Hand-over note: cart-mounted pneumatic palletizing arm

I visited a firm that hires out handling equipment to small packing halls. Its customers stack cartons by hand and want one person to do it without lifting. It asks for a battery-driven cart with an air-powered arm and a vacuum gripper, guided by hand. It will take 40 a year and repair them itself with hand tools.

**The work**
- Cartons of 345 × 350 × 272 mm, up to 25 kg, gripped from above.
- Pallets of 1,200 × 800 mm, 144 mm high, stacked five layers high, with two rows of three cartons in each layer. All places must be reached without moving the cart.
- The arm swings through at least 150° between conveyor and pallet. A carton turns through at least 90°.
- Guiding a full carton takes no more than 50 N at the handle.

**The halls**
- Dry, dusty, level floors. The cart drives empty over short 4° door ramps, at a walking pace of 3 to 5 km/h.
- Straight through doorways 900 mm wide and 2,000 mm high.
- No more than 400 kg, for the van's tail lift.
- No plant air. During a shift the cart may stand on the hall's charger, which gives 24 V and 720 W.
- People walk round it all day, so nothing may stand on the floor outside the cart's own outline.

**When things go wrong**
- People lean on the handle. With a full carton at the farthest place, 150 N downward must not tip the cart, and 200 N sideways must not damage the arm.
- If power fails or someone hits a stop, the load stays where it is. The carton stays gripped for at least three minutes, and one person can then lower it.
- If a carton tears off, the arm must not fly up.

**Design reasoning**

## What the pallet asks of the arm

The fifth layer's top is at 144 + 5 × 272 = 1,504 mm, the first layer's at 416 mm. Carton centres lie 350 mm apart in depth and 345 mm to either side. With the near row 1,330 mm from the swivel, the far corners are √(1,680² + 345²) = 1,715 mm out. I allow a carton out to 1,800 mm.

Load cases:
- 25 kg with the lower link nearly level
- 25 kg at 1,800 mm for tipping
- 250 N sideways on the empty arm at 2 m, above the 200 N asked

## Choosing how to lift, level and stand

| Question | Chosen | Rejected, and why |
|---|---|---|
| Arm | Two parallelogram stages, 910 and 820 mm | A mast above the 790 mm top plate needs 1,088 mm of stroke and about 250 mm of carriage: 2,130 mm, too high for the door |
| Lift | Four braided air muscles a stage | Two cylinders a stage need 80 mm bores at 0.63 MPa; 62 mm is free on each side of the link |
| Balance | Pressure set from each link's tilt | Fixed pressure: a muscle's pull falls as it shortens |
| Holding | Two hydraulic locks a stage | Trapped air alone springs up when a carton is lost |
| Footing | Steel ballast inside the guards | Outriggers stand where people walk |

The parallelograms keep elbow and gripper level without a wrist drive. The lower link moves from 10° to 100°, the upper from −75° to +20°. At first-layer height the cups reach from 1,323 to 1,797 mm.

## Muscle against load

I estimate 20 kg for elbow, upper stage, wrist and gripper, and 10 kg for the lower stage. At 10° the lower stage asks (25 + 20 + 5) × 9.81 × 0.896 = 440 Nm.

Ropes run over cams of 70 mm radius, so a degree takes 1.22 mm of stroke. A 21 mm braid laid at 18° gives 0.37 × 0.785 × (21/0.309)² × 1.71 = 2.3 kN at full length. Four, less a tenth for friction, give 8.2 kN, or 574 Nm. Near 30°, where the margin is least, they have 448 Nm against 384.

The upper stage asks about 275 Nm when level and 258 Nm at +20°. At its locked 0.68 MPa it has 399 and 287 Nm. The last margin is only 11%, but the pallet never needs that pose.

Each lower lock holds 440/0.07/2 = 3.1 kN of its 5 kN. Its flow limiter passes 50 mm/s on the way down, which is 41° a second, but only 25 mm/s on the way up: at 50, both stages together could throw the gripper up at 1.2 m/s when a carton is lost.

## The load path through links and pivots

The links are 40 × 30 × 3 mm tubes. The lower one's weakest section has two 7 mm rivet-nut holes, 665 mm from the knee. There 440/0.91 × 0.665 = 320 Nm bends it to about 125 MPa, half of 6061-T6's yield. That's for a load at rest: fatigue at the holes has yet to be worked out before release.

The lower strut holds the elbow level against the load's moment and the muscles' reaction: about 720 Nm over 87 mm, or 8.3 kN. Two bearings share it.

The shoulder eyes are 69.6 mm wide. The sideways 500 Nm loads each bearing with 500/(2 × 0.0536) = 4.7 kN, against a static rating of 9.6 kN. With a full carton, 200 N at 2 m and the strut's thrust make it 400/(2 × 0.0536) + 8,300/2 = 7,900 N. Eyes as narrow as the elbow's would make that 12.6 kN.

The swivel turns on two taper roller bearings. About 770 Nm bends the 35 mm spindle to 183 MPa, and 150 N on the handle makes that 254; hardened and tempered 42CrMo4 yields at no less than 650. A hand brake presses 2,300 N on a disc at 58 mm: 2 × 0.4 × 2,300 × 0.058 = 107 Nm.

## Keeping four wheels down

The tyres stand about 0.32 m beside the swivel. Load and arm at 1,800 mm overturn with about 590 Nm. Without ballast the cart holds 137 × 9.81 × 0.32 = 430 Nm and goes over. Five plates under the deck and two blocks on it add 177 kg and raise that to about 990 Nm. Off-centre tanks take some back; I estimate 320 Nm to spare, to be tested. Over the driven end the wheels stand only 0.23 m ahead of the swivel, so the ballast sits toward the tiller, which brings the margin there to about the same.

If the board's limit on reach fails, that isn't enough: at 2.01 m only 320 − 45 × 9.81 × 0.21 = 227 Nm are left against 150 × 1.98 = 297 from the handle. So two slabs of 20 kg each are bolted across the posts at the tiller's end, where the tyres stand 0.31 m to either side. They add 40 × 9.81 × 0.31 = 122 Nm, which makes 349 there and 442 at 1,800 mm, and they add more over the driven end.

The control board stops a loaded arm at 1,800 mm and enables travel only within 1,500 mm.

## Making forty a year

No piece justifies a mould or a die.

| Pieces | Material | Process | What it asks of the shape |
|---|---|---|---|
| Frame, guards | S235 tube and rod | Bent, sawn, coped, welded | Few radii, straight joints |
| Hangers, saddles, ballast plates | S235 plate | Laser, folded where needed | Flat blanks |
| Ballast slabs | S235 flat bar, 200 × 30 mm | Sawn, drilled | The bar's full width |
| Anchors, brake disc | S355 plate | Laser; anchors welded | Bolt holes reamed after welding |
| Links, struts | 6061-T6 tube | Sawn, drilled | Plain ends over milled eyes |
| Cheeks | 6061-T6 plate, 10 mm | Laser, reamed | Pairs aligned by dowels and spigots |
| Eyes, hub, cams, yokes | 6061-T6 | Milled | Reachable in few set-ups |
| Pins, spindle | 42CrMo4 | Turned, ground | Plain diameters |
| Muscle plugs | 6061-T6 | Turned | Grooves for crimping |
| Covers and their brackets | 5052-H32 | Laser, folded | One thickness each |
| Head shells, hood, control box | ASA | Printed | 3 mm walls |

Wheels, transaxle, compressor, tanks, valves, locks, bearings and cups are bought. The laser-cut edges of covers, deck and gripper plate are deburred, since hands meet them in work and repair.

## Air, cables and a stop

Compressor and tank feed the gripper's ejector and, through locked regulators and proportional valves, both stages. Five lines go up the arm. They hang free for 440 mm behind the shoulder, where the swivel asks for 370 mm at most.

A stop opens the main contactor. The hydraulic locks and the muscles' holding valves shut without power, while the latched ejector keeps sucking. The locks' override screws and hand overrides on the muscles' dump valves then let the load down.

## Building and repairing it

1. Weld and coat the chassis; fit axles and tiller.
2. Mount deck, ballast, tanks and batteries while the top is open, then the top plate.
3. Set the swivel bearings; add the shoulder cheeks.
4. Build each stage on the bench, pin it on, and tension the ropes.
5. Fit gripper, hoses and covers.

Batteries slide out behind a door. The outer muscle of each pair comes off with its air fitting, one nut and one screw, and the inner one follows. A pivot pin comes out with its circlips, once the joint's cover is off.

## Check against the brief

| Target | Verdict |
|---|---|
| 25 kg | Met by calculation; four cups at −65 kPa hold 860 N against 245 N |
| Whole pallet, five layers | Met; far places of the top layer are filled first |
| Swing 150°, turn 90° | Met: 180° and 140° |
| 50 N at the handle | To be tested; muscle friction and the limiters' oil drag decide it |
| 150 N down | At worst, on the end of the turned handle and over the driven axle, 150 × 1.77 = 266 Nm against an estimated 442; to be tested |
| 200 N sideways | To be tested: together with the carton's weight I estimate up to 9 kN on a knee bearing rated at 9.6 kN. That load must first be worked out in full, and the knee's eyes widened if it's higher |
| Nothing outside the outline | Met: it stands on its four tyres alone |
| Doorway | Met: 756 mm over the tyres; about 1,750 mm high with the lower link at 45° |
| Dusty halls | Not shown: the pivots are sealed and the supply air is filtered, but the ejector sucks in carton dust; a filter must be drawn in between it and the cups |
| 400 kg | To be weighed: I estimate 385 kg, of which 217 kg is ballast. The 15 kg left must cover the swing brake and any error in that estimate |
| 3 to 5 km/h | Met: 490° a second on 260 mm tyres is 4 km/h |
| 4° ramp | About 22 Nm a wheel, against 11 rated and 35 peak: short ramps only, to be tested |
| 24 V, 720 W | Met: compressor up to 25 A, control board 1.5 A and contactor 0.3 A, of 30 A |
| Load held, grip for 3 minutes | Missed: the locks hold the load's height, but only the hand brake holds the swing, so a spring-applied brake with a hand release must grip the disc when power goes, its torque yet to be worked out, and its place too, as the disc reaches only as far round as the hand brake swings. 37 l of air falling by 0.3 MPa feeds 25 l/min for 4.4 minutes; to be tested |
| Lowering by one person | To be tested |
| No flying up | Limiters of 25 mm/s upward, or 20° a second, keep the gripper to 0.6 m/s with both stages rising, until the board shuts the locks. It does so at 19° a second on the way up and 38° on the way down. Lifting is slower for it; to be tested |
| Hand-tool repair | Met for muscles, pins and batteries; crimping new muscles is bench work, so each cart comes with one crimped spare of each length |

One weak spot stays open: the upper regulator's 0.68 MPa lies close to the compressor's lower limit of 0.7 MPa. I must work out what filter and hoses lose on the way, and have the compressor start sooner if it's over 0.02 MPa. Tipping safety at full reach, past the board's limit, rests on an estimate of 349 Nm against 297, and must be tested too.

To do next: work out the swing brake's torque and place and draw it in, along with the ejector's dust filter, since the model below has neither yet. Release waits for both, and for the fatigue sum on the lower link.

design.py (build123d, millimetres) builds the pieces and their assembly, and ends with product, the parts list, where each made piece names the folder of its shop programs. Its other words: bodies: what moves as one, the first standing still; joins: how the copies of a body hold; joints: a tree, each at 0 in the pose drawn; stops: copies that meet at the end of a range; loops: pins that close a linkage; couples: gears, screws, belts and cables; rolls: how it runs on the floor; springs: their two ends; cables: drawn only; order: each copy with the way it comes from, and how far; show: about six seconds of the product at work; along: threaded on before the wire is fixed; bends: pressed aside as the other moves; carries: the load of its use; yearly: how many are made in a year; spec: the ratings, loads, sizes and flows of such a product; drives: what moves each axis; tools: tool points with their payload. Part 1 of 6:

FILE: design.py
"""Cart-mounted balancer arm: two parallelogram stages lifted by air muscles, and a four-cup vacuum gripper."""

import math
from collections import namedtuple
from contextlib import contextmanager

from build123d import *


SIDES = (-1, 1)
ON = (Align.CENTER, Align.CENTER, Align.MIN)
UNDER = (Align.CENTER, Align.CENTER, Align.MAX)
EAST, WEST, NORTH, SOUTH, UP, DOWN = (1, 0, 0), (-1, 0, 0), (0, 1, 0), (0, -1, 0), (0, 0, 1), (0, 0, -1)
PITCH = {3: 0.5, 4: 0.7, 5: 0.8, 6: 1, 8: 1.25, 10: 1.5, 12: 1.75}
CLEAR = {3: 3.4, 4: 4.5, 5: 5.5, 6: 6.6, 8: 9, 10: 11, 12: 13.5}
G18_D, G18_PITCH, G14_D, G14_PITCH = 9.73, 0.907, 13.16, 1.337  # G1/8 and G1/4 air ports, ISO 228
LEAD_IN = 0.5
SEAT_PRESS = 0.02  # how tight a bearing's ring sits


def polar(radius, angle, centre=(0, 0)):
    return (centre[0] + radius * math.cos(math.radians(angle)), centre[1] + radius * math.sin(math.radians(angle)))


def beside(pivot, angle, along, across):
    """A point so far along a link that leaves the pivot at that angle, and so far to its left."""
    return polar(across, angle + 90, polar(along, angle, pivot))


def quad(x, y):
    return [(i * x, j * y) for i in SIDES for j in SIDES]


def around(at, dx, dy):
    return [(at[0] + s * dx, at[1] + s * dy) for s in SIDES]


# Axes. The arm's sizes are (forward, up) from the swivel's axis and the floor.
SWIVEL_ANGLE, SWIVEL_LIMIT = -23, 90
LOWER_ANGLE, LOWER_LOW, LOWER_HIGH = 66, 10, 100
UPPER_ANGLE, UPPER_LOW, UPPER_HIGH = -17, -75, 20  # the cups come down to 174, and reach a pallet's first layer (416) from 1320 to 1800 out
TURN_LIMIT = 70  # a pallet's pattern needs 90 in all; this keeps a hand's room between the inner grip and the upper link
STEER_LIMIT, FOLD_LIMIT = 45, 60
LOWER_LENGTH, UPPER_LENGTH = 910, 820
LOWER_SPACING, LOWER_SLANT = 100, -50  # from the link's pivots to the strut's
UPPER_SPACING, UPPER_SLANT = 124, 78
UPPER_STRUT = polar(UPPER_SPACING, UPPER_SLANT)
SHOULDER = (76, 1030)
SHOULDER_STRUT = polar(LOWER_SPACING, LOWER_SLANT, SHOULDER)
KNEE = polar(LOWER_LENGTH, LOWER_ANGLE, SHOULDER)  # top of the lower link
ELBOW_OFFSET = (167, -95)  # from there to the elbow's axis
ELBOW = (KNEE[0] + ELBOW_OFFSET[0], KNEE[1] + ELBOW_OFFSET[1])
WRIST = polar(UPPER_LENGTH, UPPER_ANGLE, ELBOW)
TURN_X = 50  # from the wrist's lower pivot to the gripper's axis

# Chassis
FRAME_X, FRAME_Y, FRAME_Z, FRAME_D, FRAME_BEND = 370, 265, 308, 28, 60
FRAME_SEAM = 220  # where the straight sides meet the two bows
TUBE_WALL = 2
BOW_WALL = 3  # the two bows stand on the axles
GUARD_D, GUARD_BEND, GUARD_Z, GUARD_OUT = 20, 63, 287, 75
SIDE_GUARD_X, END_GUARD_Y = 342, 240
GUARD_POST_X, STAY_X, STAY_Y, STAY_D, CORNER_STAY_D = 164, 205, 190, 18, 14
STAY_SPAN = math.hypot(GUARD_OUT, FRAME_Z - GUARD_Z)
CORNER_A = (SIDE_GUARD_X + GUARD_BEND, FRAME_Y + GUARD_OUT)
CORNER_B = (FRAME_X + GUARD_OUT, END_GUARD_Y + GUARD_BEND)
CORNER_SPAN = math.dist(CORNER_A, CORNER_B)
FRAME_BOW_PATH = [FRAME_X - FRAME_BEND - FRAME_SEAM, (90, FRAME_BEND), 2 * (FRAME_Y - FRAME_BEND), (90, FRAME_BEND), FRAME_X - FRAME_BEND - FRAME_SEAM]
END_GUARD_PATH = [END_GUARD_Y, (180, GUARD_BEND), END_GUARD_Y]
DIP_D, DIP_ANGLE, DIP_BEND, DIP_END, DIP_SLOPE, DIP_FLAT = 10, 40, 15, 24, 32, 155
DIP_PATH = [DIP_END, (-DIP_ANGLE, DIP_BEND), DIP_SLOPE, (DIP_ANGLE, DIP_BEND), DIP_FLAT, (DIP_ANGLE, DIP_BEND), DIP_SLOPE, (-DIP_ANGLE, DIP_BEND), DIP_END]
DIP_X = DIP_FLAT / 2 + polar(DIP_SLOPE, DIP_ANGLE)[0] + polar(2 * DIP_BEND, DIP_ANGLE)[1] + DIP_END
SIDE_GUARD_PATH = [SIDE_GUARD_X - DIP_X, (180, GUARD_BEND), 2 * SIDE_GUARD_X, (180, GUARD_BEND), SIDE_GUARD_X - DIP_X]
LUG, LUG_T, LUG_X = 46, 12, (-292, -130, 130, 292)
LUG_Y = FRAME_Y - FRAME_D / 2 - LUG / 2
STEP_X, STEP_Y, STEP_BAR, STEP_H, STEP_W, STEP_T = 134, 361, 20, 56, 36, 5  # a light bracket in a step's shape, with no room for a foot

# Wheels and axles
TYRE_D, TYRE_W, TYRE_BEAD, TYRE_BLOCKS = 260, 92, 100, 52
RIM_D, RIM_W, RIM_SPOKES, HUB_IN, HUB_OUT = 126, 64, 10, 40, 20
AXLE_Z, AXLE_D = TYRE_D / 2, 20
FRONT_Y, REAR_X, REAR_Y = 308, 230, 332
KING_Y, KING_BEND, KING_FIT = 225, 30, 0.05
ARM_Z, ARM_T, ARM_R, STEER_ARM, ACKERMANN = 172, 6, 18, 90, 20
TILLER_ARM, TIE_Y, TIE_W, TIE_T = 60, 14, 20, 8
BUSH_D, BUSH_L, BUSH_FLANGE_D, BUSH_FLANGE = 26, 20, 32, 3
KING_TUBE_D, KING_TUBE_L = 35, 55
KING_TUBE_Z = ARM_Z + ARM_T + BUSH_FLANGE
WELD_PLAY = 0.8  # along a kingpin or an axle, for where its arm or collar is welded
KING_TOP = KING_TUBE_Z + KING_TUBE_L + BUSH_FLANGE + WELD_PLAY
KINGPIN_PATH = [KING_TOP - AXLE_Z - KING_BEND, (90, KING_BEND), FRONT_Y + HUB_OUT - KING_Y - KING_BEND - WELD_PLAY]
BEAM_W, BEAM_H, BEAM_WALL, BEAM_Y = 50, 40, 3, 247
BEAM_Z = KING_TUBE_Z + KING_TUBE_L / 2
SADDLE_Y, SADDLE_T = 170, 8
STEER_STOP_D = 10
STEER_STOP = beside((0, 0), STEER_LIMIT, 40, ARM_R + STEER_STOP_D / 2)
STEER_TIP = polar(STEER_ARM, -ACKERMANN, (0, KING_Y))
TIE_LENGTH = math.dist((TILLER_ARM, TIE_Y), STEER_TIP)
HANGER_T, HANGER_W, HANGER_FOOT, PAD_Z, PAD_Y, PAD_X = 5, 100, 55, 152, 232, 34
HANGER_H = FRAME_Z - FRAME_D / 2 - PAD_Z

# Tiller
TILLER_D, TILLER_LEAN, TILLER_BEND, TILLER_TAIL, TILLER_RUN, TILLER_RISE = 32, 7, 65, 22, 107, 169
TILLER_WALL = 3
TILLER_Z = KING_TOP + TILLER_D / 2
FOLD = beside(beside((-FRAME_X - TILLER_RUN, TILLER_Z + TILLER_BEND), 90 + TILLER_LEAN, 0, TILLER_BEND), 90 + TILLER_LEAN, TILLER_RISE, 0)
KNUCKLE_D, KNUCKLE_W, KNUCKLE_T, KNUCKLE_L, KNUCKLE_SEAT, KNUCKLE_SCREW = 70, 48, 44, 84, 42, 52
KNUCKLE_CLAMPS = [(76, s * 19.5) for s in SIDES]  # two corner bolts draw the socket shut on its tube
SLIT_W, SLIT_CUTTER, SLIT_END = 2, 40, (60, 34)  # a slit in each side of the socket
KNUCKLE_TRACK, KNUCKLE_PIN_ANGLE = 24, 120  # the stop pin's circle
KNUCKLE_LAP_D, KNUCKLE_TRACK_W, KNUCKLE_TRACK_DEPTH, NUT_POCKET_DEPTH = KNUCKLE_D + 4, 6.2, 6, 4
INDEX_ANGLE, INDEX_STEP, INDEX_D, INDEX_STROKE = 210, 30, 8, 8  # the plunger that locks the fold, on the stop pin's circle
TILLER_PATH = [TILLER_TAIL + TILLER_RUN, (90 - TILLER_LEAN, TILLER_BEND), TILLER_RISE - KNUCKLE_SEAT]
STEM_L, STEM_OVER, BAR_D, BAR_L, GRIP_D, GRIP_L = 408, 18, 22, 560, 35, 125
HEAD_PLAN = [(-58, -45), (-22, -90), (20, -90), (44, -52), (44, 52), (20, 90), (-22, 90), (-58, 45)]
HEAD_TOP, HEAD_BOTTOM, HEAD_TAPER, HEAD_WALL, HEAD_COLLAR_D, HEAD_COLLAR = 44, 24, 25, 3, 42, 52
HEAD_SCREWS = around((-30, 0), 0, 26) + around((20, 0), 0, 38)
KEY_AT = (HEAD_PLAN[0][0] + HEAD_TOP / 2 * math.tan(math.radians(HEAD_TAPER)), 0, HEAD_TOP / 2)
KEY_WAY = (-math.cos(math.radians(HEAD_TAPER)), 0, math.sin(math.radians(HEAD_TAPER)))
DIAL_AT, METER_AT, PANEL_HOLE, COLLAR_SCREW_Z = (-8, 42), (-8, -42), 16.4, -38
DIRECTION_AT = (-8, 0)  # the forward and reverse switch
STOP_FACE = 90 + math.degrees(math.atan2(HEAD_PLAN[6][1] - HEAD_PLAN[7][1], HEAD_PLAN[6][0] - HEAD_PLAN[7][0]))  # the head's far rear face, with the driver's stop button
STOP_AT = (*polar(-HEAD_TOP / 2 * math.tan(math.radians(HEAD_TAPER)), STOP_FACE, [(a + b) / 2 for a, b in zip(*HEAD_PLAN[6:])]), HEAD_TOP / 2)
STOP_WAY = (*polar(math.cos(math.radians(HEAD_TAPER)), STOP_FACE), math.sin(math.radians(HEAD_TAPER)))

# Deck, posts and what stands between them
DECK_X, DECK_Y, DECK_T, DECK_CLIP = 360, 258, 10, 32
DECK_Z = FRAME_Z + FRAME_D / 2 + DECK_T
TOP_X, TOP_Y, TOP_Z, TOP_T = 355, 225, 790, 15
POST, POST_SLOT = 50, 10
POST_L = TOP_Z - TOP_T - DECK_Z
POSTS = quad(TOP_X - POST / 2, TOP_Y - POST / 2) + [(-155, 0), (155, 0)]
TRAY_X, TRAY_Y, TRAY_H, TRAY_T, TRAY_LIP = 150, 187, 85, 2, 24
BALLAST_BACK, BALLAST_FRONT, BALLAST_BASE_FRONT = -340, 145, 180  # only the lowest plate, which carries the tray, reaches on toward the driven axle
BALLAST_T, BALLAST_PLATES = 20, 5
BALLAST_SCREWS = [(x, y) for x in (-235, 105) for y in (-55, 55)]
WEIGHT, WEIGHT_CORNER, WEIGHT_H, WEIGHTS = 100, 4, 220, [(-303, 21), (-303, 122)]  # two blocks on the deck, behind the tank at the tiller's end
SLAB_W, SLAB_H, SLAB_T, SLABS = 430, 200, 30, (462, 664)  # two slabs across the posts at the tiller's end, and the heights of their middles
TRAY_Z = DECK_Z - DECK_T - BALLAST_PLATES * BALLAST_T - TRAY_H
TRAY_SCREWS = quad(TRAY_X + 14, 140)
BATTERY = (167, 181, 77)  # as sold, within 2 each way: foam pads and the stop's slots take that up
BATTERY_PLAY, BATTERY_STOP_L, BATTERY_STOP_H, BATTERY_STOP_SLOT, TRAY_RELIEF, TRAY_PORT_D = 0.25, 300, 30, 13, 7, 22
BATTERY_STOP_X = -TRAY_X + TRAY_T + BATTERY_PLAY + BATTERY[0]
BATTERY_STOP_SCREWS = [(BATTERY_STOP_X + 16, y) for y in (-100, 100)]
BATTERIES = [(BATTERY_STOP_X - BATTERY[0] / 2, -TRAY_Y + TRAY_T + (k + 0.5) * (BATTERY[1] + 2 * BATTERY_PLAY)) for k in (0, 1)]
BATTERY_PAD_T, DOOR_PAD_T = 8, 14  # squeezed to 6 under the ballast and to 9 behind the door
DOOR_T, DOOR_SCREWS = 3, (-120, 120)  # the tray's whole far side is a door: each battery is unplugged there, and slides out with its leads
CONTACTOR, CONTACTOR_AT, CONTACTOR_PITCH = (50, 42, 62), (116, -18), 56
BREAKER, BREAKER_AT, BREAKER_PITCH = (24, 34, 28), (124, 138), 48  # the compressor's, just behind the door
CONNECTOR, CONNECTOR_AT, CONNECTOR_STUDS, CONNECTOR_POLES = (37, 48, 16), (70, 80), 19, 16  # two sockets, one on the other
PLUG_L, PLUG_NOSE = 32, (30, 16, 10)
TRAY_PORTS, WALL_PORT = [(80, -110), (124, 66)], (155, 50)
FUSE_AT, FUSE_PITCH = (-5, 234), 106  # on the deck's far edge
HOOD_SIDE = [(-72, 0), (-50, -56), (-17, -54), (18, -26), (40, 0)]
HOOD_Y, HOOD_W, HOOD_WALL, HOOD_EARS = -122, 126, 3, (-86, 54)
DRIVER_AT, HOOD_WAY = (-24, HOOD_Y + 2), (-26, -31)
TANK_D, TANK_L, TANK_AT, TANK_FEET, TANK_FOOT_Y = 256, 600, (-3, -160, 505), (-186, 166), 62
TANK_PORT_X, WELD_NUT = -219, 9
TANK_DOME, TANK_GAUGE_X, TANK_BOSS = 62, -165, 6
RECEIVER_D, RECEIVER_L, RECEIVER_AT, RECEIVER_FEET, RECEIVER_FOOT_Y = 170, 545, (22, 128, 452), (-200, 190), 67
TANK_DRAIN_X, RECEIVER_DRAIN_X, DRAIN_THREAD = 154, -110, 8  # a cock under each vessel lets its condensate out
MOTOR_D, MOTOR_Z = 112, 150  # the compressor's, above its receiver's axis
REGULATOR_X, REGULATORS, REGULATOR_Z, BRACKET_T = -354, (5, 90), 828, 2
BRACKET_Y, BRACKET_H, BRACKET_FOOT, BRACKET_CORNER, REGULATOR_HOLE = (-25, 120), 66, 26, 12, 28.5
BRACKET_SCREWS = [(REGULATOR_X + 16, y) for y in (-12, 48)]
COCK_AT = (-198, 0)
HOSE_PORT, HOSE_PORT_D, DECK_PORTS, DECK_PORT_D = (-205, 60), 36, [(250, 0), (86, 228)], 30
PRESSURE_VALVES, FILTER_AT = [(x, 165) for x in (-255, -175)], (-260, -70)  # under the top plate
DISTRIBUTOR_H, DISTRIBUTOR_AT, DISTRIBUTOR_PORTS = 23, (-330, 45), (-18, -6, 6)
LEVEL_SWITCH, LEVEL_AT = (30, 36, 20), (0, 105)  # under the top plate
BOX_AT, BOX, BOX_WALL, BOX_EAR, BOX_SINK = (120, 145), (150, 130, 56), 3, 9, 3
BOX_NOTCH_Y, BOX_NOTCH_W, BOX_NOTCH_H = 22, 36, 15  # cable ways
BOX_PANEL, BOX_PANEL_HOLE = {"Stop button": 0, "Charging socket": 40}, 22.4  # along the box's far wall
BOARD, BOARD_HOLES, BOARD_AT, BOARD_Z = (120, 64, 1.6), quad(55, 27), (0, -26), 9
SOCKETS = {"air switch": (-44, 23), "stages": (-27, 23), "arm": (0, 23), "stop": (21, 23), "supply": (37, 23), "lower pressure": (-52, 11), "upper pressure": (-52, 1),
           "level switch": (-42, -24), "charger": (-27.5, -25)}

# Swivel
FLANGE_D, FLANGE_T, FLANGE_PCD, NECK_D, NECK_H, SEAL_D, SEAL_OD = 115, 10, 90, 60, 65, 45, 62
SPINDLE_D, SPINDLE_TOP_D, SPINDLE_TOP, SPINDLE_THREAD = 35, 28, 1190, 16
CONE_SEAT_D, CONE_SEAT_L, SPINDLE_RELIEF_D = SPINDLE_D - 0.02, 20, 34.8  # both cones slide on, so that the nut can set their play
CROSS_PIN_Z = 35  # the foot slides into the flange like a cone's seat, is turned until the holes meet, and is pinned before its retaining compound sets
CAP_D, CAP_H = 34, 50
BASE_Z, BASE_T, BASE_FRONT = 858, 12, 114
HUB_X, HUB_Y, HUB_H, HUB_BORE, HUB_SEATS = 40, 65, 146, 62, (19, 17)
HUB_Z = BASE_Z + BASE_T
HUB_SCREWS, BASE_SCREWS_X, HUB_FOOT_Y = [(25, 892), (25, 940), (25, 974)], (-24, 103), 52
HUB_DOWEL, HUB_DOWEL_D, HUB_DOWEL_L, HUB_DOWEL_IN = (25, 957), 8, 20, 12  # with the tie, it brings the two cheeks in line
TAPER_OD, TAPER_T = 72, 18.25  # 30207
NECK_TOP = HUB_Z + HUB_SEATS[0] - TAPER_T
CONE_TOP = HUB_Z + HUB_H - HUB_SEATS[1] + TAPER_T
DUST_D, DUST_T = 76, 1.5

# The swivel's stops: a fixed arm meets two urethane blocks, backed by a bar that is tenoned into both cheeks. The loaded arm at 1 m/s (18 J)
# squeezes one by 4, with 350 N m and 13 MPa; 250 N on the handle at full reach squeeze it by 6, with 19 MPa
STOP_ARM_Z, STOP_ARM_T, STOP_ARM_D, STOP_ARM_W, STOP_ARM_L = 1031, 20, 50, 22, 63
BUMPER, BUMPER_Y, BUMPER_STUD, BUMPER_STUD_L = (30, 25, 20), 48, 6, 10
STOP_BAR_T, STOP_TENON, TENON_PLAY = 15, 18, 0.25
STOP_BAR_AT = (STOP_ARM_W / 2 + BUMPER[2], STOP_ARM_Z + STOP_ARM_T - BUMPER[1] / 2)

# The swivel's brake: a disc floats on two flats of the flange's neck, and a hand screw pinches it between two pads under the shoulder.
# Its lever points outward, clear of neck and jaw: 75 N on it (5 N m) press with 2300 N, and at a friction of 0.4 hold 105 N m
BRAKE_AT, BRAKE_PAD_D, BRAKE_PAD_T, BRAKE_SCREW_D, BRAKE_SCREW_L = (BASE_SCREWS_X[0], 53), 18, 4, 10, 16
LEVER_L, LEVER_W, LEVER_T, LEVER_HUB, LEVER_H, LEVER_ANGLE = 80, 16, 10, 22, 16, 60
DISC_R, DISC_T, DISC_HUB_D, DISC_PLAY, DISC_FLOAT, NECK_FLATS = 69, 4, 78, 0.2, 0.5, 50
DISC_Z = BASE_Z - BRAKE_PAD_T - DISC_T
DISC_ANGLE, DISC_SECTOR = math.degrees(math.atan2(BRAKE_AT[1], BRAKE_AT[0])), 2 * SWIVEL_LIMIT + 28
JAW_W, JAW_T, JAW_TIP, JAW_POCKET, JAW_SCREWS = 25, 15, 40, 3, (882, 904)
JAW_FACE = DISC_Z - BRAKE_PAD_T - DISC_FLOAT + JAW_POCKET
JAW_FOOT, JAW_TOP = JAW_FACE - 16.5, JAW_SCREWS[1] + 10

# Links, pivots and cheeks
LINK_W, LINK_H, LINK_WALL, LINK_START, LINK_PINS, LINK_PIN_D = 40, 30, 3, 45, (100, 145), 10
LINK_TIE_HOLE = 279
EYE_D, EYE_BLEND, EYE_BORE, TANG_END, TANG_PLAY = 54, 12, 36, 162, 0.5
SHOULDER_PINS, SHOULDER_TANG_END = (LINK_PINS[0], 190), 207  # wider apart at the shoulder, where they take the lower muscles' moment into the tube
PIVOT_PLAY = 0.2  # on each side of an eye and under each circlip, for the thickness of plate
SHOULDER_W, EYE_HEAD = 70, 30  # the heads of the two eyes at the shoulder take the arm's side moment: 500 N m load each of their bearings with 4.7 kN
EYE_W, SHOULDER_EYE_W = LINK_W - 2 * PIVOT_PLAY, SHOULDER_W - 2 * PIVOT_PLAY
TANG_W, TANG_H = LINK_W - 2 * LINK_WALL - TANG_PLAY, LINK_H - 2 * LINK_WALL - TANG_PLAY
PIN_D, PIN_FIT, PIN_GROOVE_D, PIN_GROOVE, PIN_END = 20, 0.02, 19, 1.3, 4  # groove for DIN 471
PIVOT_OD, PIVOT_W, PIVOT_RING, PIVOT_BALL, PIVOT_ROWS = 42, 16, 27, 5, (5, 11)  # 3004, double row
SPACER_D, SPACER_RIM_D, SPACER_STEP = 26, EYE_BORE - 0.4, 2  # its rim keeps a bearing spacer in line for the pin
PIVOT_NECK_D, PIVOT_NECK_PRESS = 24, 0.03  # the spacers beside an eye are pressed into the cheeks
PIVOT_BORE = PIN_D + 0.05  # pressing takes 0.02 off it, which leaves the pin 0.05 of play; bore and neck are not plated
PIVOT_SINK = 0.6  # a pivot washer's neck ends under its cheek's face, so that a cam seats on the cheek
CHEEK_T, CHEEK_GAP = 10, 2
CHEEK_IN = LINK_W / 2 + CHEEK_GAP
CHEEK_OUT = CHEEK_IN + CHEEK_T
SHOULDER_OUT = HUB_Y + CHEEK_T
TIE_D, SHOULDER_TIE_D, STOP_D = 16, 20, 26
SPIGOT_D, SPIGOT_L, TIE_THREAD = 12, 6, 23  # at each end of a tie, in reamed holes of the two cheeks
STOP_BORE, STOP_L, SHOULDER_STOP_BORE, SHOULDER_STOP_L = TIE_D + 0.2, 2 * CHEEK_IN - 1, SHOULDER_TIE_D + 0.2, 2 * HUB_Y - 1
STOP_OFF = (LINK_H + STOP_D) / 2
SHOULDER_CHEEK = [(-36, BASE_Z), (BASE_FRONT, BASE_Z), (BASE_FRONT, 915), (160, 935), (160, 968), (100, 1060), (72, 1090), (8, 1090), (-4, 1076), (-36, 986)]
SHOULDER_STOP = beside(SHOULDER, LOWER_HIGH, 50, STOP_OFF)
ELBOW_TOP = 55  # the elbow's sizes are from the top of the lower link
ELBOW_CHEEK = [(-90, ELBOW_TOP), (-90, 0), (-20, -30), (20, -62), (50, -97), (150, -116), (184, -116), (228, -78), (228, -56), (214, ELBOW_TOP)]
KNEE_STRUT = polar(LOWER_SPACING, LOWER_SLANT)
ELBOW_STRUT = polar(UPPER_SPACING, UPPER_SLANT, ELBOW_OFFSET)
KNEE_STOP = beside((0, 0), LOWER_LOW, -70, STOP_OFF)
ELBOW_BRACKETS = (-61, 106)
WRIST_FRONT, WRIST_BRACKET = 48, 72  # the wrist's sizes are from its lower pivot
TURN_PIN_D, TURN_PIN_R = 6, 27
TURN_STOP_X = TURN_X + polar(TURN_PIN_R, TURN_LIMIT)[0] - TURN_PIN_D / 2
WRIST_CHEEK = [(TURN_STOP_X, -46), (TURN_STOP_X, -33), (68, -33), (68, 28), (WRIST_FRONT, 48), (WRIST_FRONT, 128), (35, 141), (18, 141), (6, 130),
               (-20, 4), (-20, -8), (-49, -34), (-49, -56), (-24, -56), (-10, -46)]
WRIST_STOP = beside((0, 0), UPPER_HIGH, -50, -STOP_OFF)

# Muscles, ropes and cams
CAM_R, CAM_RIM, CAM_T, CAM_HUB, CAM_SECTOR, CAM_GROOVE, CAM_SCREW_ANGLE = 70, 75, 25, 22, 140, 5.5, 45
ROPE_D, ROPE_SCREW_R = 5, 55
ELBOW_STOP = beside(UPPER_STRUT, UPPER_LOW, 63, -STOP_OFF)  # from the elbow's axis
CAM_SCREW_R = math.hypot(*ELBOW_STOP)
ELBOW_CAM_ANGLE, KNEE_CAM_ANGLE = math.degrees(math.atan2(ELBOW_STOP[1], ELBOW_STOP[0])), -15
MUSCLE_Y, MUSCLE_D, MUSCLE_PAIR = 47, 46, 26
MUSCLE_ROWS = (CAM_R - MUSCLE_PAIR, CAM_R + MUSCLE_PAIR)
BRAID_D, BRAID_ANGLE, BRAID_YIELD = 21, 18, 0.9  # at full length; the share of the pull that friction leaves
RUBBER_D, RUBBER_WALL, RUBBER_SHEAR = 20, 1.5, 0.4  # the bladder at rest, and its shear modulus in MPa
SWOLLEN_WALL = 1.4  # of bladder and braid
BARB_D, BLADDER_D, FERRULE_D, FERRULE_L, COLLAR_T, HEAD_STUD, HEAD_STUD_L = 20, 24, 28, 24, 8, 16, 25
BEADS, BEAD_W, BEAD, AIRWAY_D = (12, 19, 26), 4, 1, 8.8  # three beads of the ferrule fold bladder and braid into grooves of the plug
FERRULE_LOCK, LOCK_W, LOCK_D = 5, 3, 21  # and its lip is closed into a groove of the collar
FERRULE_OPEN = 25.4  # its bore before it is crimped, which squeezes the bladder and the doubled braid from 2.5 to 2
STROKE_PER_DEGREE = math.radians(CAM_R)

# The stages' brakes: an oil lock runs beside each pair of muscles, from anchor to yoke. It passes 25 mm/s up and 50 down (20 and 41 degrees a second), holds
# 5 kN both ways without power, where the lower stage asks 3.1 of each, and guides the yoke. The upper pair holds 8 kN each against its muscles
LOCK_Y, BARREL_D, BARREL_L, PISTON_D, PISTON_L, GLAND_L, LOCK_TRAVEL = 70, 22, 340, 18, 20, 25, 120
ROD_D, ROD_END_D, ROD_END_L, ROD_PLAY, LOCK_THREAD, LOCK_PLUG = 12, 14, 26, 0.05, 18, 22
KEEPER_GAP, KEEPER_W, KEEPER_TIP = 1.5, 18, 39  # a finger stands over each rope where it leaves its cam, and keeps a slack one in the groove
YOKE_START, YOKE_T, YOKE_FOOT, YOKE_BRIDGE, YOKE_HALF, YOKE_OUT = 66, 20, 17, 14, 13, 80
YOKE_SIDE = [(60, YOKE_FOOT), (YOKE_OUT, 60), (YOKE_OUT, 80), (60, MUSCLE_ROWS[1] + YOKE_HALF), (MUSCLE_Y - YOKE_HALF, MUSCLE_ROWS[1] + YOKE_HALF), (MUSCLE_Y - YOKE_HALF, YOKE_FOOT + YOKE_BRIDGE)]
ANCHOR_BACK, ANCHOR_T, ANCHOR_FOOT, ANCHOR_BRIDGE, GUSSET_T = 150, 15, LINK_H / 2 + 0.5, 16, 6  # from the link's far pivot
ANCHOR_FACE = ANCHOR_BACK + ANCHOR_T
ANCHOR_SIDE = [(44, ANCHOR_FOOT), (63, 33), (81, 62), (81, 78), (61, 113), (CHEEK_IN - 0.5, 113), (CHEEK_IN - 0.5, ANCHOR_FOOT + ANCHOR_BRIDGE)]
GUSSET = [(ANCHOR_FACE, -13), (85, -13), (85, 13), (115, 13), (134, 26), (143, 86), (ANCHOR_BACK, 86), (ANCHOR_BACK, ANCHOR_FOOT), (ANCHOR_FACE, ANCHOR_FOOT)]
GUSSET_TAIL = SHOULDER_PINS[1] + 15  # the lower anchor's gussets reach on under it to their second bolt
LONG_GUSSET = [(GUSSET_TAIL, -13), *GUSSET[1:], (GUSSET_TAIL, 13)]
GUSSET_OUT = CHEEK_IN + GUSSET_T
ANCHOR_BOLT_L = 2 * GUSSET_OUT - 1  # the shoulder of a bolt bears in both gussets, and stops just short of its nut
VALVE, VALVE_BACK, VALVE_PITCH, VALVE_COIL = (60, 24, 24), 300, 44, 30  # the blocking valve, on the far side of each link
VALVE_OUTLETS, VALVE_INLET_H, VALVE_EXHAUST_X = (6, 18), 17, 12
Stage = namedtuple("Stage", "length stroke sensor cap")  # the stroke that is used up as drawn; where the tilt sensor sits; the MPa at which its regulator is locked
VALVE_HEAD = 0.05  # MPa that a pressure valve needs above what it passes on
LOWER = Stage(LOWER_LENGTH, (LOWER_ANGLE - LOWER_LOW) * STROKE_PER_DEGREE, 560, 0.42)
UPPER = Stage(UPPER_LENGTH, (UPPER_ANGLE - UPPER_LOW) * STROKE_PER_DEGREE, 330, 0.68)
SENSOR_PITCH = 50
BUFFER_AT, BUFFER_D, BUFFER_H = 618, 40, 40  # past 86 degrees the strut squeezes it, and it pushes the lower stage back over upright
RIVET_NUTS = {5: (7, 11.5), 8: (11, 15.5)}  # hole and length

# Covers
COVER_T, LINK_COVER_Y, JOINT_COVER_Y, COVER_CLIP = 1.5, 86, 93, 25
STANDOFF = JOINT_COVER_Y - SHOULDER_OUT
LOWER_COVER = [(128, 38), (847, 38), (857, 50), (857, 108), (846, 122), (94, 122), (82, 110)]  # along and across the link
UPPER_COVER = [(88, 20), (742, 20), (728, 124), (74, 124), (60, 110), (60, 56)]
SHOULDER_COVER, SHOULDER_COVER_AT = (156, 165), (90, 1013)
ELBOW_COVER, ELBOW_COVER_AT = (388, 178), (93, -25)
WRIST_COVER, WRIST_COVER_AT = (130, 180), (-8, 94)
SHOULDER_STUDS = [(58, 955), (112, 992), (66, 1070)]
LINK_BRACKET_W, LINK_BRACKET_H, LINK_BRACKET_AT, LINK_STUDS = 40, 121, 245, (48, 113)
JOINT_BRACKET_W, JOINT_BRACKET_H, JOINT_STUDS, STUD_HOLE = 40, 80, (30, 70), 6
COVER_BRACKET_T, COVER_BRACKET_CORNER = 4, 4
CoverBracket = namedtuple("CoverBracket", "half height width screws studs")
LINK_BRACKET = CoverBracket(LINK_COVER_Y, LINK_BRACKET_H - LINK_H / 2, LINK_BRACKET_W, 9, [v - LINK_H / 2 for v in LINK_STUDS])
KEEPER_Z = CAM_RIM + KEEPER_GAP - LINK_H / 2
JOINT_BRACKET = CoverBracket(JOINT_COVER_Y, JOINT_BRACKET_H, JOINT_BRACKET_W, CHEEK_IN + CHEEK_T / 2, JOINT_STUDS)

# Gripper; heights are from the underside of its flange
BLOCK_X, BLOCK_H, BLOCK_BORE, BLOCK_SCREWS = 38, 70, 25, quad(13, 18)
BLOCK_DOWEL_X, BLOCK_DOWEL_D, BLOCK_DOWEL_L, BLOCK_DOWEL_IN = -13, 5, 16, 8
TURN_D, TURN_OD, TURN_W, TURN_RING = 17, 30, 7, 21.2  # 6903
CLAMP_WASHER_T = 4
GRIPPER_DROP = 58  # below the wrist's lower pivot
TOOL_D, TOOL_T, TOOL_PCD, TOOL_PILOT = 68, 10, 50, 31.5  # ISO 9409-1-50-4-M6
BRIDGE_X, BRIDGE_T, PROFILE, PROFILE_X, PLATE_T = 33, 6, 20, (-66, 44), 5
PLATE_Z = -BRIDGE_T - PROFILE
CUP_X, CUP_Y, CUP_D, CUP_DROP, STEM_D = 82, 75, 65, 38, 12
STEM_H, STEM_PORT_Z, STEM_PORT_WAYS = 44, 37, (50, -90)  # the hoses leave sideways and stay under the wrist, so that the gripper can turn
PROFILE_SCREWS = quad(22, CUP_Y)
HANDLE_X, HANDLE_L, HANDLE_GRIP_D, HANDLE_GRIP_L, HANDLE_SCREW_Y = 62, 390, 40, 100, 45
HANDLE_FLAT, HANDLE_FLAT_W = 2, 20  # under the bar, where it sits on its standoffs
HANDLE_Z = PLATE_Z + STANDOFF + BAR_D / 2 - HANDLE_FLAT
STATION_X, EJECTOR_X, MANIFOLD_X, SENSOR_X = 112, 84, 40, 6
STATION_Y, STATION_STOP = 34, (2, 27)  # the operator's stop button, in the station's far end
MANIFOLD_PORTS, EJECTOR_PORTS = (-24, -12, 0, 12, 24), (-20, 0, 20)
CARTON, CARTON_X, TAPE_W, TAPE_L, TAPE_T = (345, 350, 272), 16, 56, 52, 0.4
PAYLOAD = 25  # kg


# Holes that are drilled, reamed or tapped
Hole = namedtuple("Hole", "at way d depth kind blind")


def drilled(at, way, d, depth, blind=False):
    return Hole(at, way, d, depth, "drill", blind)


def reamed(at, way, d, depth, blind=False):
    return Hole(at, way, d, depth, "ream", blind)


def tapped(at, way, d, depth, blind=True):
    return Hole(at, way, d, depth, "tap", blind)


def countersunk(at, way, d, depth):
    return Hole(at, way, d, depth, "sink", False)


def cam_screws(pivot, angle):
    return [polar(CAM_SCREW_R, angle + k * CAM_SCREW_ANGLE, pivot) for k in (-1, 0, 1)]


def link_nuts(stage):
    """The M5 rivet nuts in a link's top: four for the cover brackets, then two for the tilt sensor."""
    return [(x, s * LINK_BRACKET.screws) for x in (LINK_BRACKET_AT, stage.length - LINK_BRACKET_AT) for s in SIDES] + around((stage.sensor, 0), SENSOR_PITCH / 2, 0)


def valve_nuts(stage):
    """Where two M5 rivet nuts stand along a link's far side, for its blocking valve."""
    return [stage.length - VALVE_BACK + s * VALVE_PITCH / 2 for s in SIDES]


def link_holes(stage, main, far_pins=LINK_PINS):
    holes = [reamed((s, LINK_W / 2, 0), SOUTH, LINK_PIN_D, LINK_W) for near, far in zip(LINK_PINS, far_pins) for s in (near, stage.length - far)]
    if main:
        holes += [drilled((*p, LINK_H / 2), DOWN, RIVET_NUTS[5][0], LINK_WALL) for p in link_nuts(stage)]
        holes += [drilled((x, LINK_W / 2, 0), SOUTH, RIVET_NUTS[5][0], LINK_WALL) for x in valve_nuts(stage)]
    return holes


DECK_SCREWS = [(x, s * LUG_Y) for x in LUG_X for s in SIDES]
TANK_SCREWS = [(TANK_AT[0] + x, TANK_AT[1] + s * TANK_FOOT_Y) for x in TANK_FEET for s in SIDES]
RECEIVER_SCREWS = [(RECEIVER_AT[0] + x, RECEIVER_AT[1] + s * RECEIVER_FOOT_Y) for x in RECEIVER_FEET for s in SIDES]
BALLAST_WAYS = [TANK_SCREWS[1], TANK_SCREWS[3], RECEIVER_SCREWS[0]]  # for the screws that lie over the ballast
FLANGE_SCREWS = [polar(FLANGE_PCD / 2, a) for a in range(30, 360, 60)]
DISTRIBUTOR_SCREWS = around(DISTRIBUTOR_AT, 0, 30)
VALVE_SCREWS = [p for at in PRESSURE_VALVES for p in around(at, 34, 0)] + around(FILTER_AT, 0, 28)
FUSE_SCREWS = around(FUSE_AT, FUSE_PITCH / 2, 0)
BOX_SCREWS = [(BOX_AT[0] + x, BOX_AT[1] + y) for x, y in quad(BOX[0] / 2 - BOX_EAR, BOX[1] / 2 - BOX_EAR)]
TOOL_SCREWS = [polar(TOOL_PCD / 2, a) for a in range(45, 360, 90)]
CONTACTOR_SCREWS, BREAKER_SCREWS = around(CONTACTOR_AT, 0, CONTACTOR_PITCH / 2), around(BREAKER_AT, 0, BREAKER_PITCH / 2)
CONNECTOR_SCREWS, LEVEL_SCREWS = around(CONNECTOR_AT, CONNECTOR_STUDS / 2, 0), around(LEVEL_AT, 0, SENSOR_PITCH / 2)
HOOD_FIXINGS = [(x, HOOD_Y + y) for x in HOOD_EARS for y in (-44, 44)] + around(DRIVER_AT, 0, 45)
MUSCLE_SPOTS, LOCK_SPOTS = [(s * MUSCLE_Y, v) for v in MUSCLE_ROWS for s in SIDES], around((0, CAM_R), LOCK_Y, 0)
CHEEK_MID = CHEEK_T / 2
HOLES = {
    "Deck lug": [drilled((0, 0, LUG_T), DOWN, CLEAR[8], LUG_T)],
    "Step bar": [tapped((0, 0, 0), UP, 6, 14), tapped((0, 0, STEP_H), DOWN, 6, 14)],
    "Front beam": [drilled((STEER_STOP[0], s * STEER_STOP[1], BEAM_H / 2), DOWN, STEER_STOP_D, BEAM_H) for s in SIDES],
    "Kingpin": [tapped((0, 0, 0), EAST, 10, 22), tapped((KING_TOP - AXLE_Z, KINGPIN_PATH[2] + KING_BEND, 0), SOUTH, 10, 22)],
    "Steering arm": [tapped((STEER_ARM, 0, ARM_T), DOWN, 6, ARM_T, False)],
    "Tiller arm": [tapped((TILLER_ARM, s * TIE_Y, ARM_T), DOWN, 6, ARM_T, False) for s in SIDES],
    "Tie rod": [reamed((x, 0, TIE_T), DOWN, 8.1, TIE_T) for x in (0, TIE_LENGTH)],
    "Tiller pivot": [drilled((0, AXLE_D / 2, TILLER_Z - ARM_Z), SOUTH, 8, AXLE_D)],
    "Tiller tube": [reamed((TILLER_TAIL, TILLER_D / 2, 0), SOUTH, AXLE_D, TILLER_D), drilled((TILLER_TAIL, 0, TILLER_D / 2), DOWN, 8, TILLER_D)]
    + [drilled((*beside((TILLER_PATH[0], TILLER_BEND), 90 - TILLER_LEAN, TILLER_RISE - KNUCKLE_SCREW, -TILLER_BEND), TILLER_D / 2), DOWN, CLEAR[5], TILLER_D)],
    "Tiller stem": [drilled((0, TILLER_D / 2, STEM_L), SOUTH, BAR_D, TILLER_D), drilled((0, TILLER_D / 2, KNUCKLE_SCREW), SOUTH, CLEAR[5], TILLER_D),
                    drilled((0, -TILLER_D / 2, STEM_L + COLLAR_SCREW_Z), NORTH, 2.3, TUBE_WALL + 0.5)],
    "Fold knuckle": [drilled((KNUCKLE_SCREW, 0, -KNUCKLE_T / 2), UP, CLEAR[5], KNUCKLE_T / 2), tapped((KNUCKLE_SCREW, 0, KNUCKLE_T / 2), DOWN, 5, 10, False)]
    + [drilled((*p, s * KNUCKLE_T / 2), (0, 0, -s), CLEAR[4], KNUCKLE_T / 2) for p in KNUCKLE_CLAMPS for s in SIDES]
    + [reamed((0, 0, 0), DOWN, 10.1, KNUCKLE_T / 2), drilled((*polar(KNUCKLE_TRACK, KNUCKLE_PIN_ANGLE), 0), DOWN, 6, KNUCKLE_T / 2)]
    + [tapped((*polar(KNUCKLE_TRACK, INDEX_ANGLE), -KNUCKLE_T / 2), UP, 12, KNUCKLE_T / 2, False)]
    + [drilled((*polar(KNUCKLE_TRACK, 180 - INDEX_ANGLE - fold), 0), DOWN, INDEX_D + 0.3, INDEX_STROKE + 1, True) for fold in range(0, FOLD_LIMIT + 1, INDEX_STEP)],
    "Deck": [tapped((*p, DECK_T), DOWN, 5, DECK_T, False) for p in FUSE_SCREWS],
    "Ballast base": [tapped((*p, BALLAST_T), DOWN, 12, BALLAST_T, False) for p in BALLAST_SCREWS] + [tapped((*p, 0), UP, 6, 12) for p in TRAY_SCREWS]
    + [tapped((x, TRAY_Y, BALLAST_T / 2), SOUTH, 6, 15) for x in DOOR_SCREWS],
    "Ballast block": [tapped((0, 0, 0), UP, 12, 24)],
    "Ballast slab": [drilled((s * POSTS[1][1], 0, SLAB_T), DOWN, CLEAR[8], SLAB_T) for s in SIDES],
    "Post": [tapped((0, 0, 0), UP, 8, 24, False), tapped((0, 0, POST_L), DOWN, 8, 24, False)],
    "Top plate": [drilled((*p, TOP_T), DOWN, CLEAR[8], TOP_T) for p in POSTS] + [tapped((*p, TOP_T), DOWN, 8, TOP_T, False) for p in FLANGE_SCREWS]
    + [tapped((*p, TOP_T), DOWN, 4, 9) for p in BRACKET_SCREWS + around(COCK_AT, 0, 18)] + [tapped((*p, 0), UP, 4, 9) for p in DISTRIBUTOR_SCREWS + VALVE_SCREWS + BOX_SCREWS]
    + [tapped((*p, 0), UP, 5, 10) for p in LEVEL_SCREWS],
    "Swivel flange": [drilled((*p, FLANGE_T), DOWN, CLEAR[8], FLANGE_T) for p in FLANGE_SCREWS] + [drilled((NECK_D / 2, 0, CROSS_PIN_Z), WEST, 8, NECK_D)],
    "Spindle": [drilled((SPINDLE_D / 2, 0, CROSS_PIN_Z), WEST, 8, SPINDLE_D + 1), drilled((0, SPINDLE_TOP_D / 2, STOP_ARM_Z + STOP_ARM_T / 2 - TOP_Z), SOUTH, 10, SPINDLE_TOP_D)],
    "Stop arm": [drilled((0, STOP_ARM_D / 2, STOP_ARM_T / 2), SOUTH, 10, STOP_ARM_D)],
    "Stop bar": [tapped((s * BUMPER_Y, 0, STOP_BAR_T), DOWN, BUMPER_STUD, STOP_BAR_T, False) for s in SIDES],
    "Swivel hub": [tapped((x, s * HUB_Y, z - HUB_Z), (0, -s, 0), 10, 18) for x, z in HUB_SCREWS for s in SIDES] + [tapped((0, s * HUB_FOOT_Y, 0), UP, 8, 15) for s in SIDES]
    + [reamed((HUB_DOWEL[0], s * HUB_Y, HUB_DOWEL[1] - HUB_Z), (0, -s, 0), HUB_DOWEL_D, HUB_DOWEL_IN + 1, True) for s in SIDES]
    + [tapped((BRAKE_AT[0], HUB_Y, z - HUB_Z), SOUTH, 8, 17) for z in JAW_SCREWS],
    "Brake jaw": [drilled((BRAKE_AT[1], JAW_FACE, JAW_W / 2), SOUTH, BRAKE_PAD_D + 0.5, JAW_POCKET, True), tapped((BRAKE_AT[1], JAW_FOOT, JAW_W / 2), NORTH, BRAKE_SCREW_D, JAW_FACE - JAW_FOOT, False)]
    + [drilled((SHOULDER_OUT + JAW_T, z, JAW_W / 2), WEST, CLEAR[8], JAW_T) for z in JAW_SCREWS]
    + [drilled((SHOULDER_OUT + JAW_T, BASE_Z + BASE_T / 2, JAW_W / 2), WEST, 11, JAW_T)],  # room for the head of the base's screw

    "Shoulder base": [tapped((x, s * HUB_Y, BASE_T / 2), (0, -s, 0), 6, 12) for x in BASE_SCREWS_X for s in SIDES] + [countersunk((0, s * HUB_FOOT_Y, 0), UP, CLEAR[8], BASE_T) for s in SIDES],
    "Shoulder cheek": [reamed((*p, CHEEK_T), DOWN, PIVOT_NECK_D, CHEEK_T) for p in (SHOULDER, SHOULDER_STRUT)] + [drilled((x, BASE_Z + BASE_T / 2, CHEEK_T), DOWN, CLEAR[6], CHEEK_T) for x in BASE_SCREWS_X]
    + [drilled((*p, CHEEK_T), DOWN, CLEAR[6], CHEEK_T) for p in SHOULDER_STUDS] + [reamed((*SHOULDER_STOP, CHEEK_T), DOWN, SPIGOT_D, CHEEK_T), reamed((*HUB_DOWEL, CHEEK_T), DOWN, HUB_DOWEL_D, CHEEK_T)],
    "Elbow cheek": [reamed((*p, CHEEK_T), DOWN, PIVOT_NECK_D, CHEEK_T) for p in ((0, 0), KNEE_STRUT, ELBOW_OFFSET, ELBOW_STRUT)]
    + [tapped((*p, CHEEK_T), DOWN, 8, CHEEK_T, False) for p in cam_screws((0, 0), KNEE_CAM_ANGLE)[::2] + cam_screws(ELBOW_OFFSET, ELBOW_CAM_ANGLE)[::2]]
    + [reamed((*p, CHEEK_T), DOWN, SPIGOT_D, CHEEK_T) for p in (KNEE_STOP, cam_screws((0, 0), KNEE_CAM_ANGLE)[1], cam_screws(ELBOW_OFFSET, ELBOW_CAM_ANGLE)[1])]
    + [tapped((x, ELBOW_TOP, CHEEK_MID), SOUTH, 5, 12) for x in ELBOW_BRACKETS],
    "Wrist cheek": [reamed((*p, CHEEK_T), DOWN, PIVOT_NECK_D, CHEEK_T) for p in ((0, 0), UPPER_STRUT)] + [drilled((TURN_X + x, z, CHEEK_T), DOWN, CLEAR[5], CHEEK_T) for x, z in BLOCK_SCREWS]
    + [reamed((*WRIST_STOP, CHEEK_T), DOWN, SPIGOT_D, CHEEK_T), reamed((TURN_X + BLOCK_DOWEL_X, 0, CHEEK_T), DOWN, BLOCK_DOWEL_D, CHEEK_T), tapped((WRIST_FRONT, WRIST_BRACKET, CHEEK_MID), WEST, 5, 12)],
    "Link eye": [reamed((s, 0, TANG_W / 2), DOWN, LINK_PIN_D, TANG_W) for s in LINK_PINS],
    "Shoulder eye": [reamed((s, 0, TANG_W / 2), DOWN, LINK_PIN_D, TANG_W) for s in SHOULDER_PINS],
    "Lower link": link_holes(LOWER, True, SHOULDER_PINS) + [drilled((LINK_TIE_HOLE, LINK_W / 2, 0), SOUTH, 12, LINK_W), drilled((BUFFER_AT, 0, LINK_H / 2), DOWN, RIVET_NUTS[8][0], LINK_WALL)],
    "Lower strut": link_holes(LOWER, False, SHOULDER_PINS),
    "Upper link": link_holes(UPPER, True),
    "Upper strut": link_holes(UPPER, False),
    "Anchor": [drilled((*p, ANCHOR_T), DOWN, CLEAR[8], ANCHOR_T) for p in LOCK_SPOTS],
    "Anchor gusset": [reamed((s, 0, GUSSET_T), DOWN, LINK_PIN_D, GUSSET_T) for s in LINK_PINS],
    "Long gusset": [reamed((s, 0, GUSSET_T), DOWN, LINK_PIN_D, GUSSET_T) for s in SHOULDER_PINS],
    "Yoke": [drilled((*p, YOKE_T), DOWN, CLEAR[8], YOKE_T) for p in MUSCLE_SPOTS + LOCK_SPOTS] + [tapped((s * MUSCLE_Y, CAM_R, YOKE_T), DOWN, 8, YOKE_T, False) for s in SIDES],
    "Cam": [drilled((*p, CAM_T), DOWN, CLEAR[8], CAM_T) for p in cam_screws((0, 0), 0)]
    + [tapped((*polar(ROPE_SCREW_R, s * CAM_SECTOR / 2), MUSCLE_Y - CHEEK_OUT), (*polar(1, s * (CAM_SECTOR / 2 - 90)), 0), 6, 12) for s in SIDES],
    "Cheek tie": [tapped((0, 0, -SPIGOT_L), UP, 8, TIE_THREAD, False), tapped((0, 0, 2 * CHEEK_IN + SPIGOT_L), DOWN, 8, TIE_THREAD, False)],
    "Shoulder tie": [tapped((0, 0, -SPIGOT_L), UP, 8, TIE_THREAD), tapped((0, 0, 2 * HUB_Y + SPIGOT_L), DOWN, 8, TIE_THREAD)],
    "Muscle tail": [tapped((0, 0, 0), UP, 8, 18)],
    "Wrist block": [tapped((x, s * CHEEK_IN, z), (0, -s, 0), 5, 11.5) for x, z in BLOCK_SCREWS for s in SIDES]
    + [reamed((BLOCK_DOWEL_X, s * CHEEK_IN, 0), (0, -s, 0), BLOCK_DOWEL_D, BLOCK_DOWEL_IN + 1, True) for s in SIDES],
    "Gripper shaft": [tapped((*p, TOOL_T), DOWN, 6, TOOL_T, False) for p in TOOL_SCREWS] + [drilled((TURN_PIN_R, 0, TOOL_T), DOWN, TURN_PIN_D, TOOL_T)],
    "Gripper bridge": [tapped((*p, BRIDGE_T), DOWN, 5, BRIDGE_T, False) for p in PROFILE_SCREWS],
    "Gripper rail": [drilled((x, 0, PROFILE / 2), DOWN, CLEAR[5], PROFILE) for x, _ in PROFILE_SCREWS[::2]],
    "Gripper plate": [tapped((HANDLE_X, s * HANDLE_SCREW_Y, PLATE_T), DOWN, 5, PLATE_T, False) for s in SIDES] + [tapped((SENSOR_X, 0, PLATE_T), DOWN, 6, PLATE_T, False)]
    + [drilled((x, s * 22, PLATE_T), DOWN, CLEAR[4], PLATE_T) for x in (EJECTOR_X, MANIFOLD_X, STATION_X) for s in SIDES],
    "Gripper handle": [drilled((0, s * HANDLE_SCREW_Y, BAR_D / 2), DOWN, CLEAR[5], BAR_D - HANDLE_FLAT) for s in SIDES],
}
HOLES["Brake cheek"] = HOLES["Shoulder cheek"] + [drilled((BRAKE_AT[0], z, CHEEK_T), DOWN, CLEAR[8], CHEEK_T) for z in JAW_SCREWS]


def at(origin, z_dir=UP, x_dir=None):
    """A place whose z points that way."""
    return Plane(origin, x_dir or (NORTH if abs(z_dir[0]) > 0.5 else EAST), z_dir).location if x_dir or sum(map(abs, z_dir)) == 1 else Plane(origin, z_dir=z_dir).location


def drill(piece):
    """Cuts the piece's holes; a blind one ends in its drill's point, three pitches past the thread."""
    for hole in HOLES[piece]:
        core = hole.d - PITCH[hole.d] if hole.kind == "tap" else hole.d
        deep = hole.depth + (3 * PITCH[hole.d] if hole.kind == "tap" else 0)
        with Locations(at(hole.at, hole.way)):
            Cylinder(hole.d / 2, hole.depth, align=ON, mode=Mode.SUBTRACT)
            if hole.kind == "sink":
                Cone(hole.d, 0, hole.d, align=ON, mode=Mode.SUBTRACT)  # ISO 10642
            if hole.blind:
                Cylinder(core / 2, deep, align=ON, mode=Mode.SUBTRACT)
                with Locations((0, 0, deep)):
                    Cone(core / 2, 0, 0.3 * core, align=ON, mode=Mode.SUBTRACT)


def cut_holes(points, d):
    """Round holes in the sketch that is being drawn."""
    with Locations(*points):
        Circle(d / 2, mode=Mode.SUBTRACT)


def rounded(points, radius, plane=Plane.XY):
    with BuildSketch(plane) as outline:
        Polygon(*points, align=None)
        fillet(outline.vertices(), radius)
    return outline.sketch


def strip(points, t, plane=Plane.XZ):
    """The section of a bent sheet along its middle line, with an inside radius of 1.5 thicknesses."""
    with BuildSketch(plane) as section:
        with BuildLine():
            FilletPolyline(*points, radius=2 * t)
        trace(line_width=t)
    return section.sketch


def contour(points):
    """The half section of a turned piece, from (diameter, z) round it."""
    with BuildSketch(Plane.XZ) as section:
        Polygon(*[(d / 2, z) for d, z in points], align=None)
    return section.sketch


def bend_path(moves):
    """A tube's middle line from the origin along x: a length is fed, (angle, radius) is bent toward y."""
    point, heading = Vector(0, 0), Vector(1, 0)
    with BuildLine() as path:
        for move in moves:
            edge = JernArc(point, heading, move[1], move[0]) if isinstance(move, tuple) else Line(point, point + heading * move)
            point, heading = edge @ 1, edge % 1
    return path.wire()


def ring(d, bore, plane=Plane.XY):
    with BuildSketch(plane) as section:
        Circle(d / 2)
        if bore:
            Circle(bore / 2, mode=Mode.SUBTRACT)
    return section.sketch


def slotted(size, slot, core):
    """An aluminium profile with a T-slot in each face."""
    half, lip = size / 2, size / 10
    with BuildSketch() as section:
        RectangleRounded(size, size, size / 16)
        with PolarLocations(0, 4):
            Polygon((half, slot / 2), (half - lip, slot / 2), (half - lip, 0.25 * size), (0.34 * size, 0.25 * size), (0.2 * size, 0.11 * size), (0.2 * size, -0.11 * size),
                    (0.34 * size, -0.25 * size), (half - lip, -0.25 * size), (half - lip, -slot / 2), (half, -slot / 2), align=None, mode=Mode.SUBTRACT)
        Circle(core / 2, mode=Mode.SUBTRACT)
    return section.sketch


# Chassis


def bent_tube(d, wall, moves, piece=None):
    with BuildPart() as tube:
        sweep(ring(d, wall and d - 2 * wall, Plane.YZ), bend_path(moves))
        if piece:
            drill(piece)
    return tube.part


def coped_tube(d, span, first, last):
    """A tube along x between two tubes that run along z, a span apart."""
    with BuildPart() as tube:
        extrude(ring(d, d - 2 * TUBE_WALL, Plane.YZ.offset(cope_tip(d, first))), amount=span - cope_tip(d, first) - cope_tip(d, last))
        Cylinder(first / 2, 2 * d, mode=Mode.SUBTRACT)
        with Locations((span, 0, 0)):
            Cylinder(last / 2, 2 * d, mode=Mode.SUBTRACT)
    return tube.part


def cope_tip(d, other):
    """How far from the other tube's axis a cope ends, with a land at its tips."""
    return math.sqrt(other**2 - (d - TUBE_WALL) ** 2) / 2


def make_frame_bow():
    return bent_tube(FRAME_D, BOW_WALL, FRAME_BOW_PATH)


def make_frame_side():
    with BuildPart() as side:
        extrude(ring(FRAME_D, FRAME_D - 2 * TUBE_WALL, Plane.YZ), amount=FRAME_SEAM, both=True)
    return side.part


def make_side_guard():
    return bent_tube(GUARD_D, TUBE_WALL, SIDE_GUARD_PATH)


def make_end_guard_half():
    return bent_tube(GUARD_D, TUBE_WALL, END_GUARD_PATH)


def make_guard_dip():
    return bent_tube(DIP_D, 0, DIP_PATH)


def make_guard_post():
    return coped_tube(STAY_D, 2 * GUARD_BEND, GUARD_D, GUARD_D)


def make_guard_stay():
    return coped_tube(STAY_D, STAY_SPAN, GUARD_D, FRAME_D)


def make_corner_stay():
    return coped_tube(CORNER_STAY_D, CORNER_SPAN, GUARD_D, GUARD_D)


def make_deck_lug():
    with BuildPart() as lug:
        with BuildSketch():
            RectangleRounded(LUG, LUG, 3)
        extrude(amount=LUG_T)
        drill("Deck lug")
    return lug.part


def make_step_lug():
    with BuildPart() as lug:
        with BuildSketch():
            with Locations((0, -(STEP_Y - FRAME_Y - GUARD_OUT) / 2)):
                RectangleRounded(STEP_BAR, STEP_Y - FRAME_Y - GUARD_OUT + STEP_BAR, 3)
            cut_holes([(0, 0)], CLEAR[6])
        extrude(amount=STEP_T)
    return lug.part


def make_step_bar():
    with BuildPart() as bar:
        Box(STEP_BAR, STEP_BAR, STEP_H, align=ON)
        drill("Step bar")
    return bar.part


def make_step_strip():
    with BuildPart() as step:
        with BuildSketch():
            with Locations((0, (STEP_BAR - STEP_W) / 2)):
                RectangleRounded(2 * STEP_X + STEP_BAR, STEP_W, 2)
            cut_holes(around((0, 0), STEP_X, 0), CLEAR[6])
        extrude(amount=STEP_T)
    return step.part


def make_front_beam():
    with BuildPart() as beam:
        with BuildSketch(Plane.XZ):
            RectangleRounded(BEAM_W, BEAM_H, 2 * BEAM_WALL)
            RectangleRounded(BEAM_W - 2 * BEAM_WALL, BEAM_H - 2 * BEAM_WALL, BEAM_WALL, mode=Mode.SUBTRACT)
        extrude(amount=BEAM_Y, both=True)
        with Locations(*[(0, y) for y in (-KING_Y, 0, KING_Y)]):
            Cylinder(KING_TUBE_D / 2, BEAM_H, mode=Mode.SUBTRACT)
        drill("Front beam")
    return beam.part


def make_beam_saddle():
    rise = FRAME_Z - BEAM_Z - BEAM_H / 2
    with BuildPart() as saddle:
        with BuildSketch():
            Rectangle(BEAM_W - 4 * BEAM_WALL, rise - 2, align=(Align.CENTER, Align.MIN))
            cut_holes([(0, rise)], FRAME_D)
        extrude(amount=SADDLE_T)
    return saddle.part


def sleeve(d, bore, length, lead=LEAD_IN):
    with BuildPart() as piece:
        extrude(ring(d, bore), amount=length)
        if lead:
            chamfer(piece.edges().filter_by(GeomType.CIRCLE), lead)
    return piece.part


def make_kingpin_tube():
    return sleeve(KING_TUBE_D, BUSH_D, KING_TUBE_L)


def make_axle_hanger():
    web = FRAME_Y - PAD_Y
    with BuildPart() as hanger:
        extrude(strip([(web - HANGER_FOOT, HANGER_T / 2), (web, HANGER_T / 2), (web, HANGER_H)], HANGER_T, Plane.YZ), amount=HANGER_W / 2, both=True)
        with Locations(*around((0, 0), PAD_X, 0)):
            Cylinder(CLEAR[8] / 2, HANGER_T, align=ON, mode=Mode.SUBTRACT)
    return hanger.part


# Steering and tiller


def make_kingpin():
    return bent_tube(AXLE_D, 0, KINGPIN_PATH, "Kingpin")


def make_axle_collar():
    with BuildPart() as collar:
        extrude(ring(BUSH_FLANGE_D, AXLE_D + 0.2), amount=ARM_T)
    return collar.part


def make_steering_arm():
    with BuildPart() as arm:
        with BuildSketch():
            SlotCenterPoint((STEER_ARM / 2, 0), (STEER_ARM, 0), 2 * ARM_R)
            cut_holes([(0, 0)], AXLE_D + 0.2)
        extrude(amount=ARM_T)
        drill("Steering arm")
    return arm.part
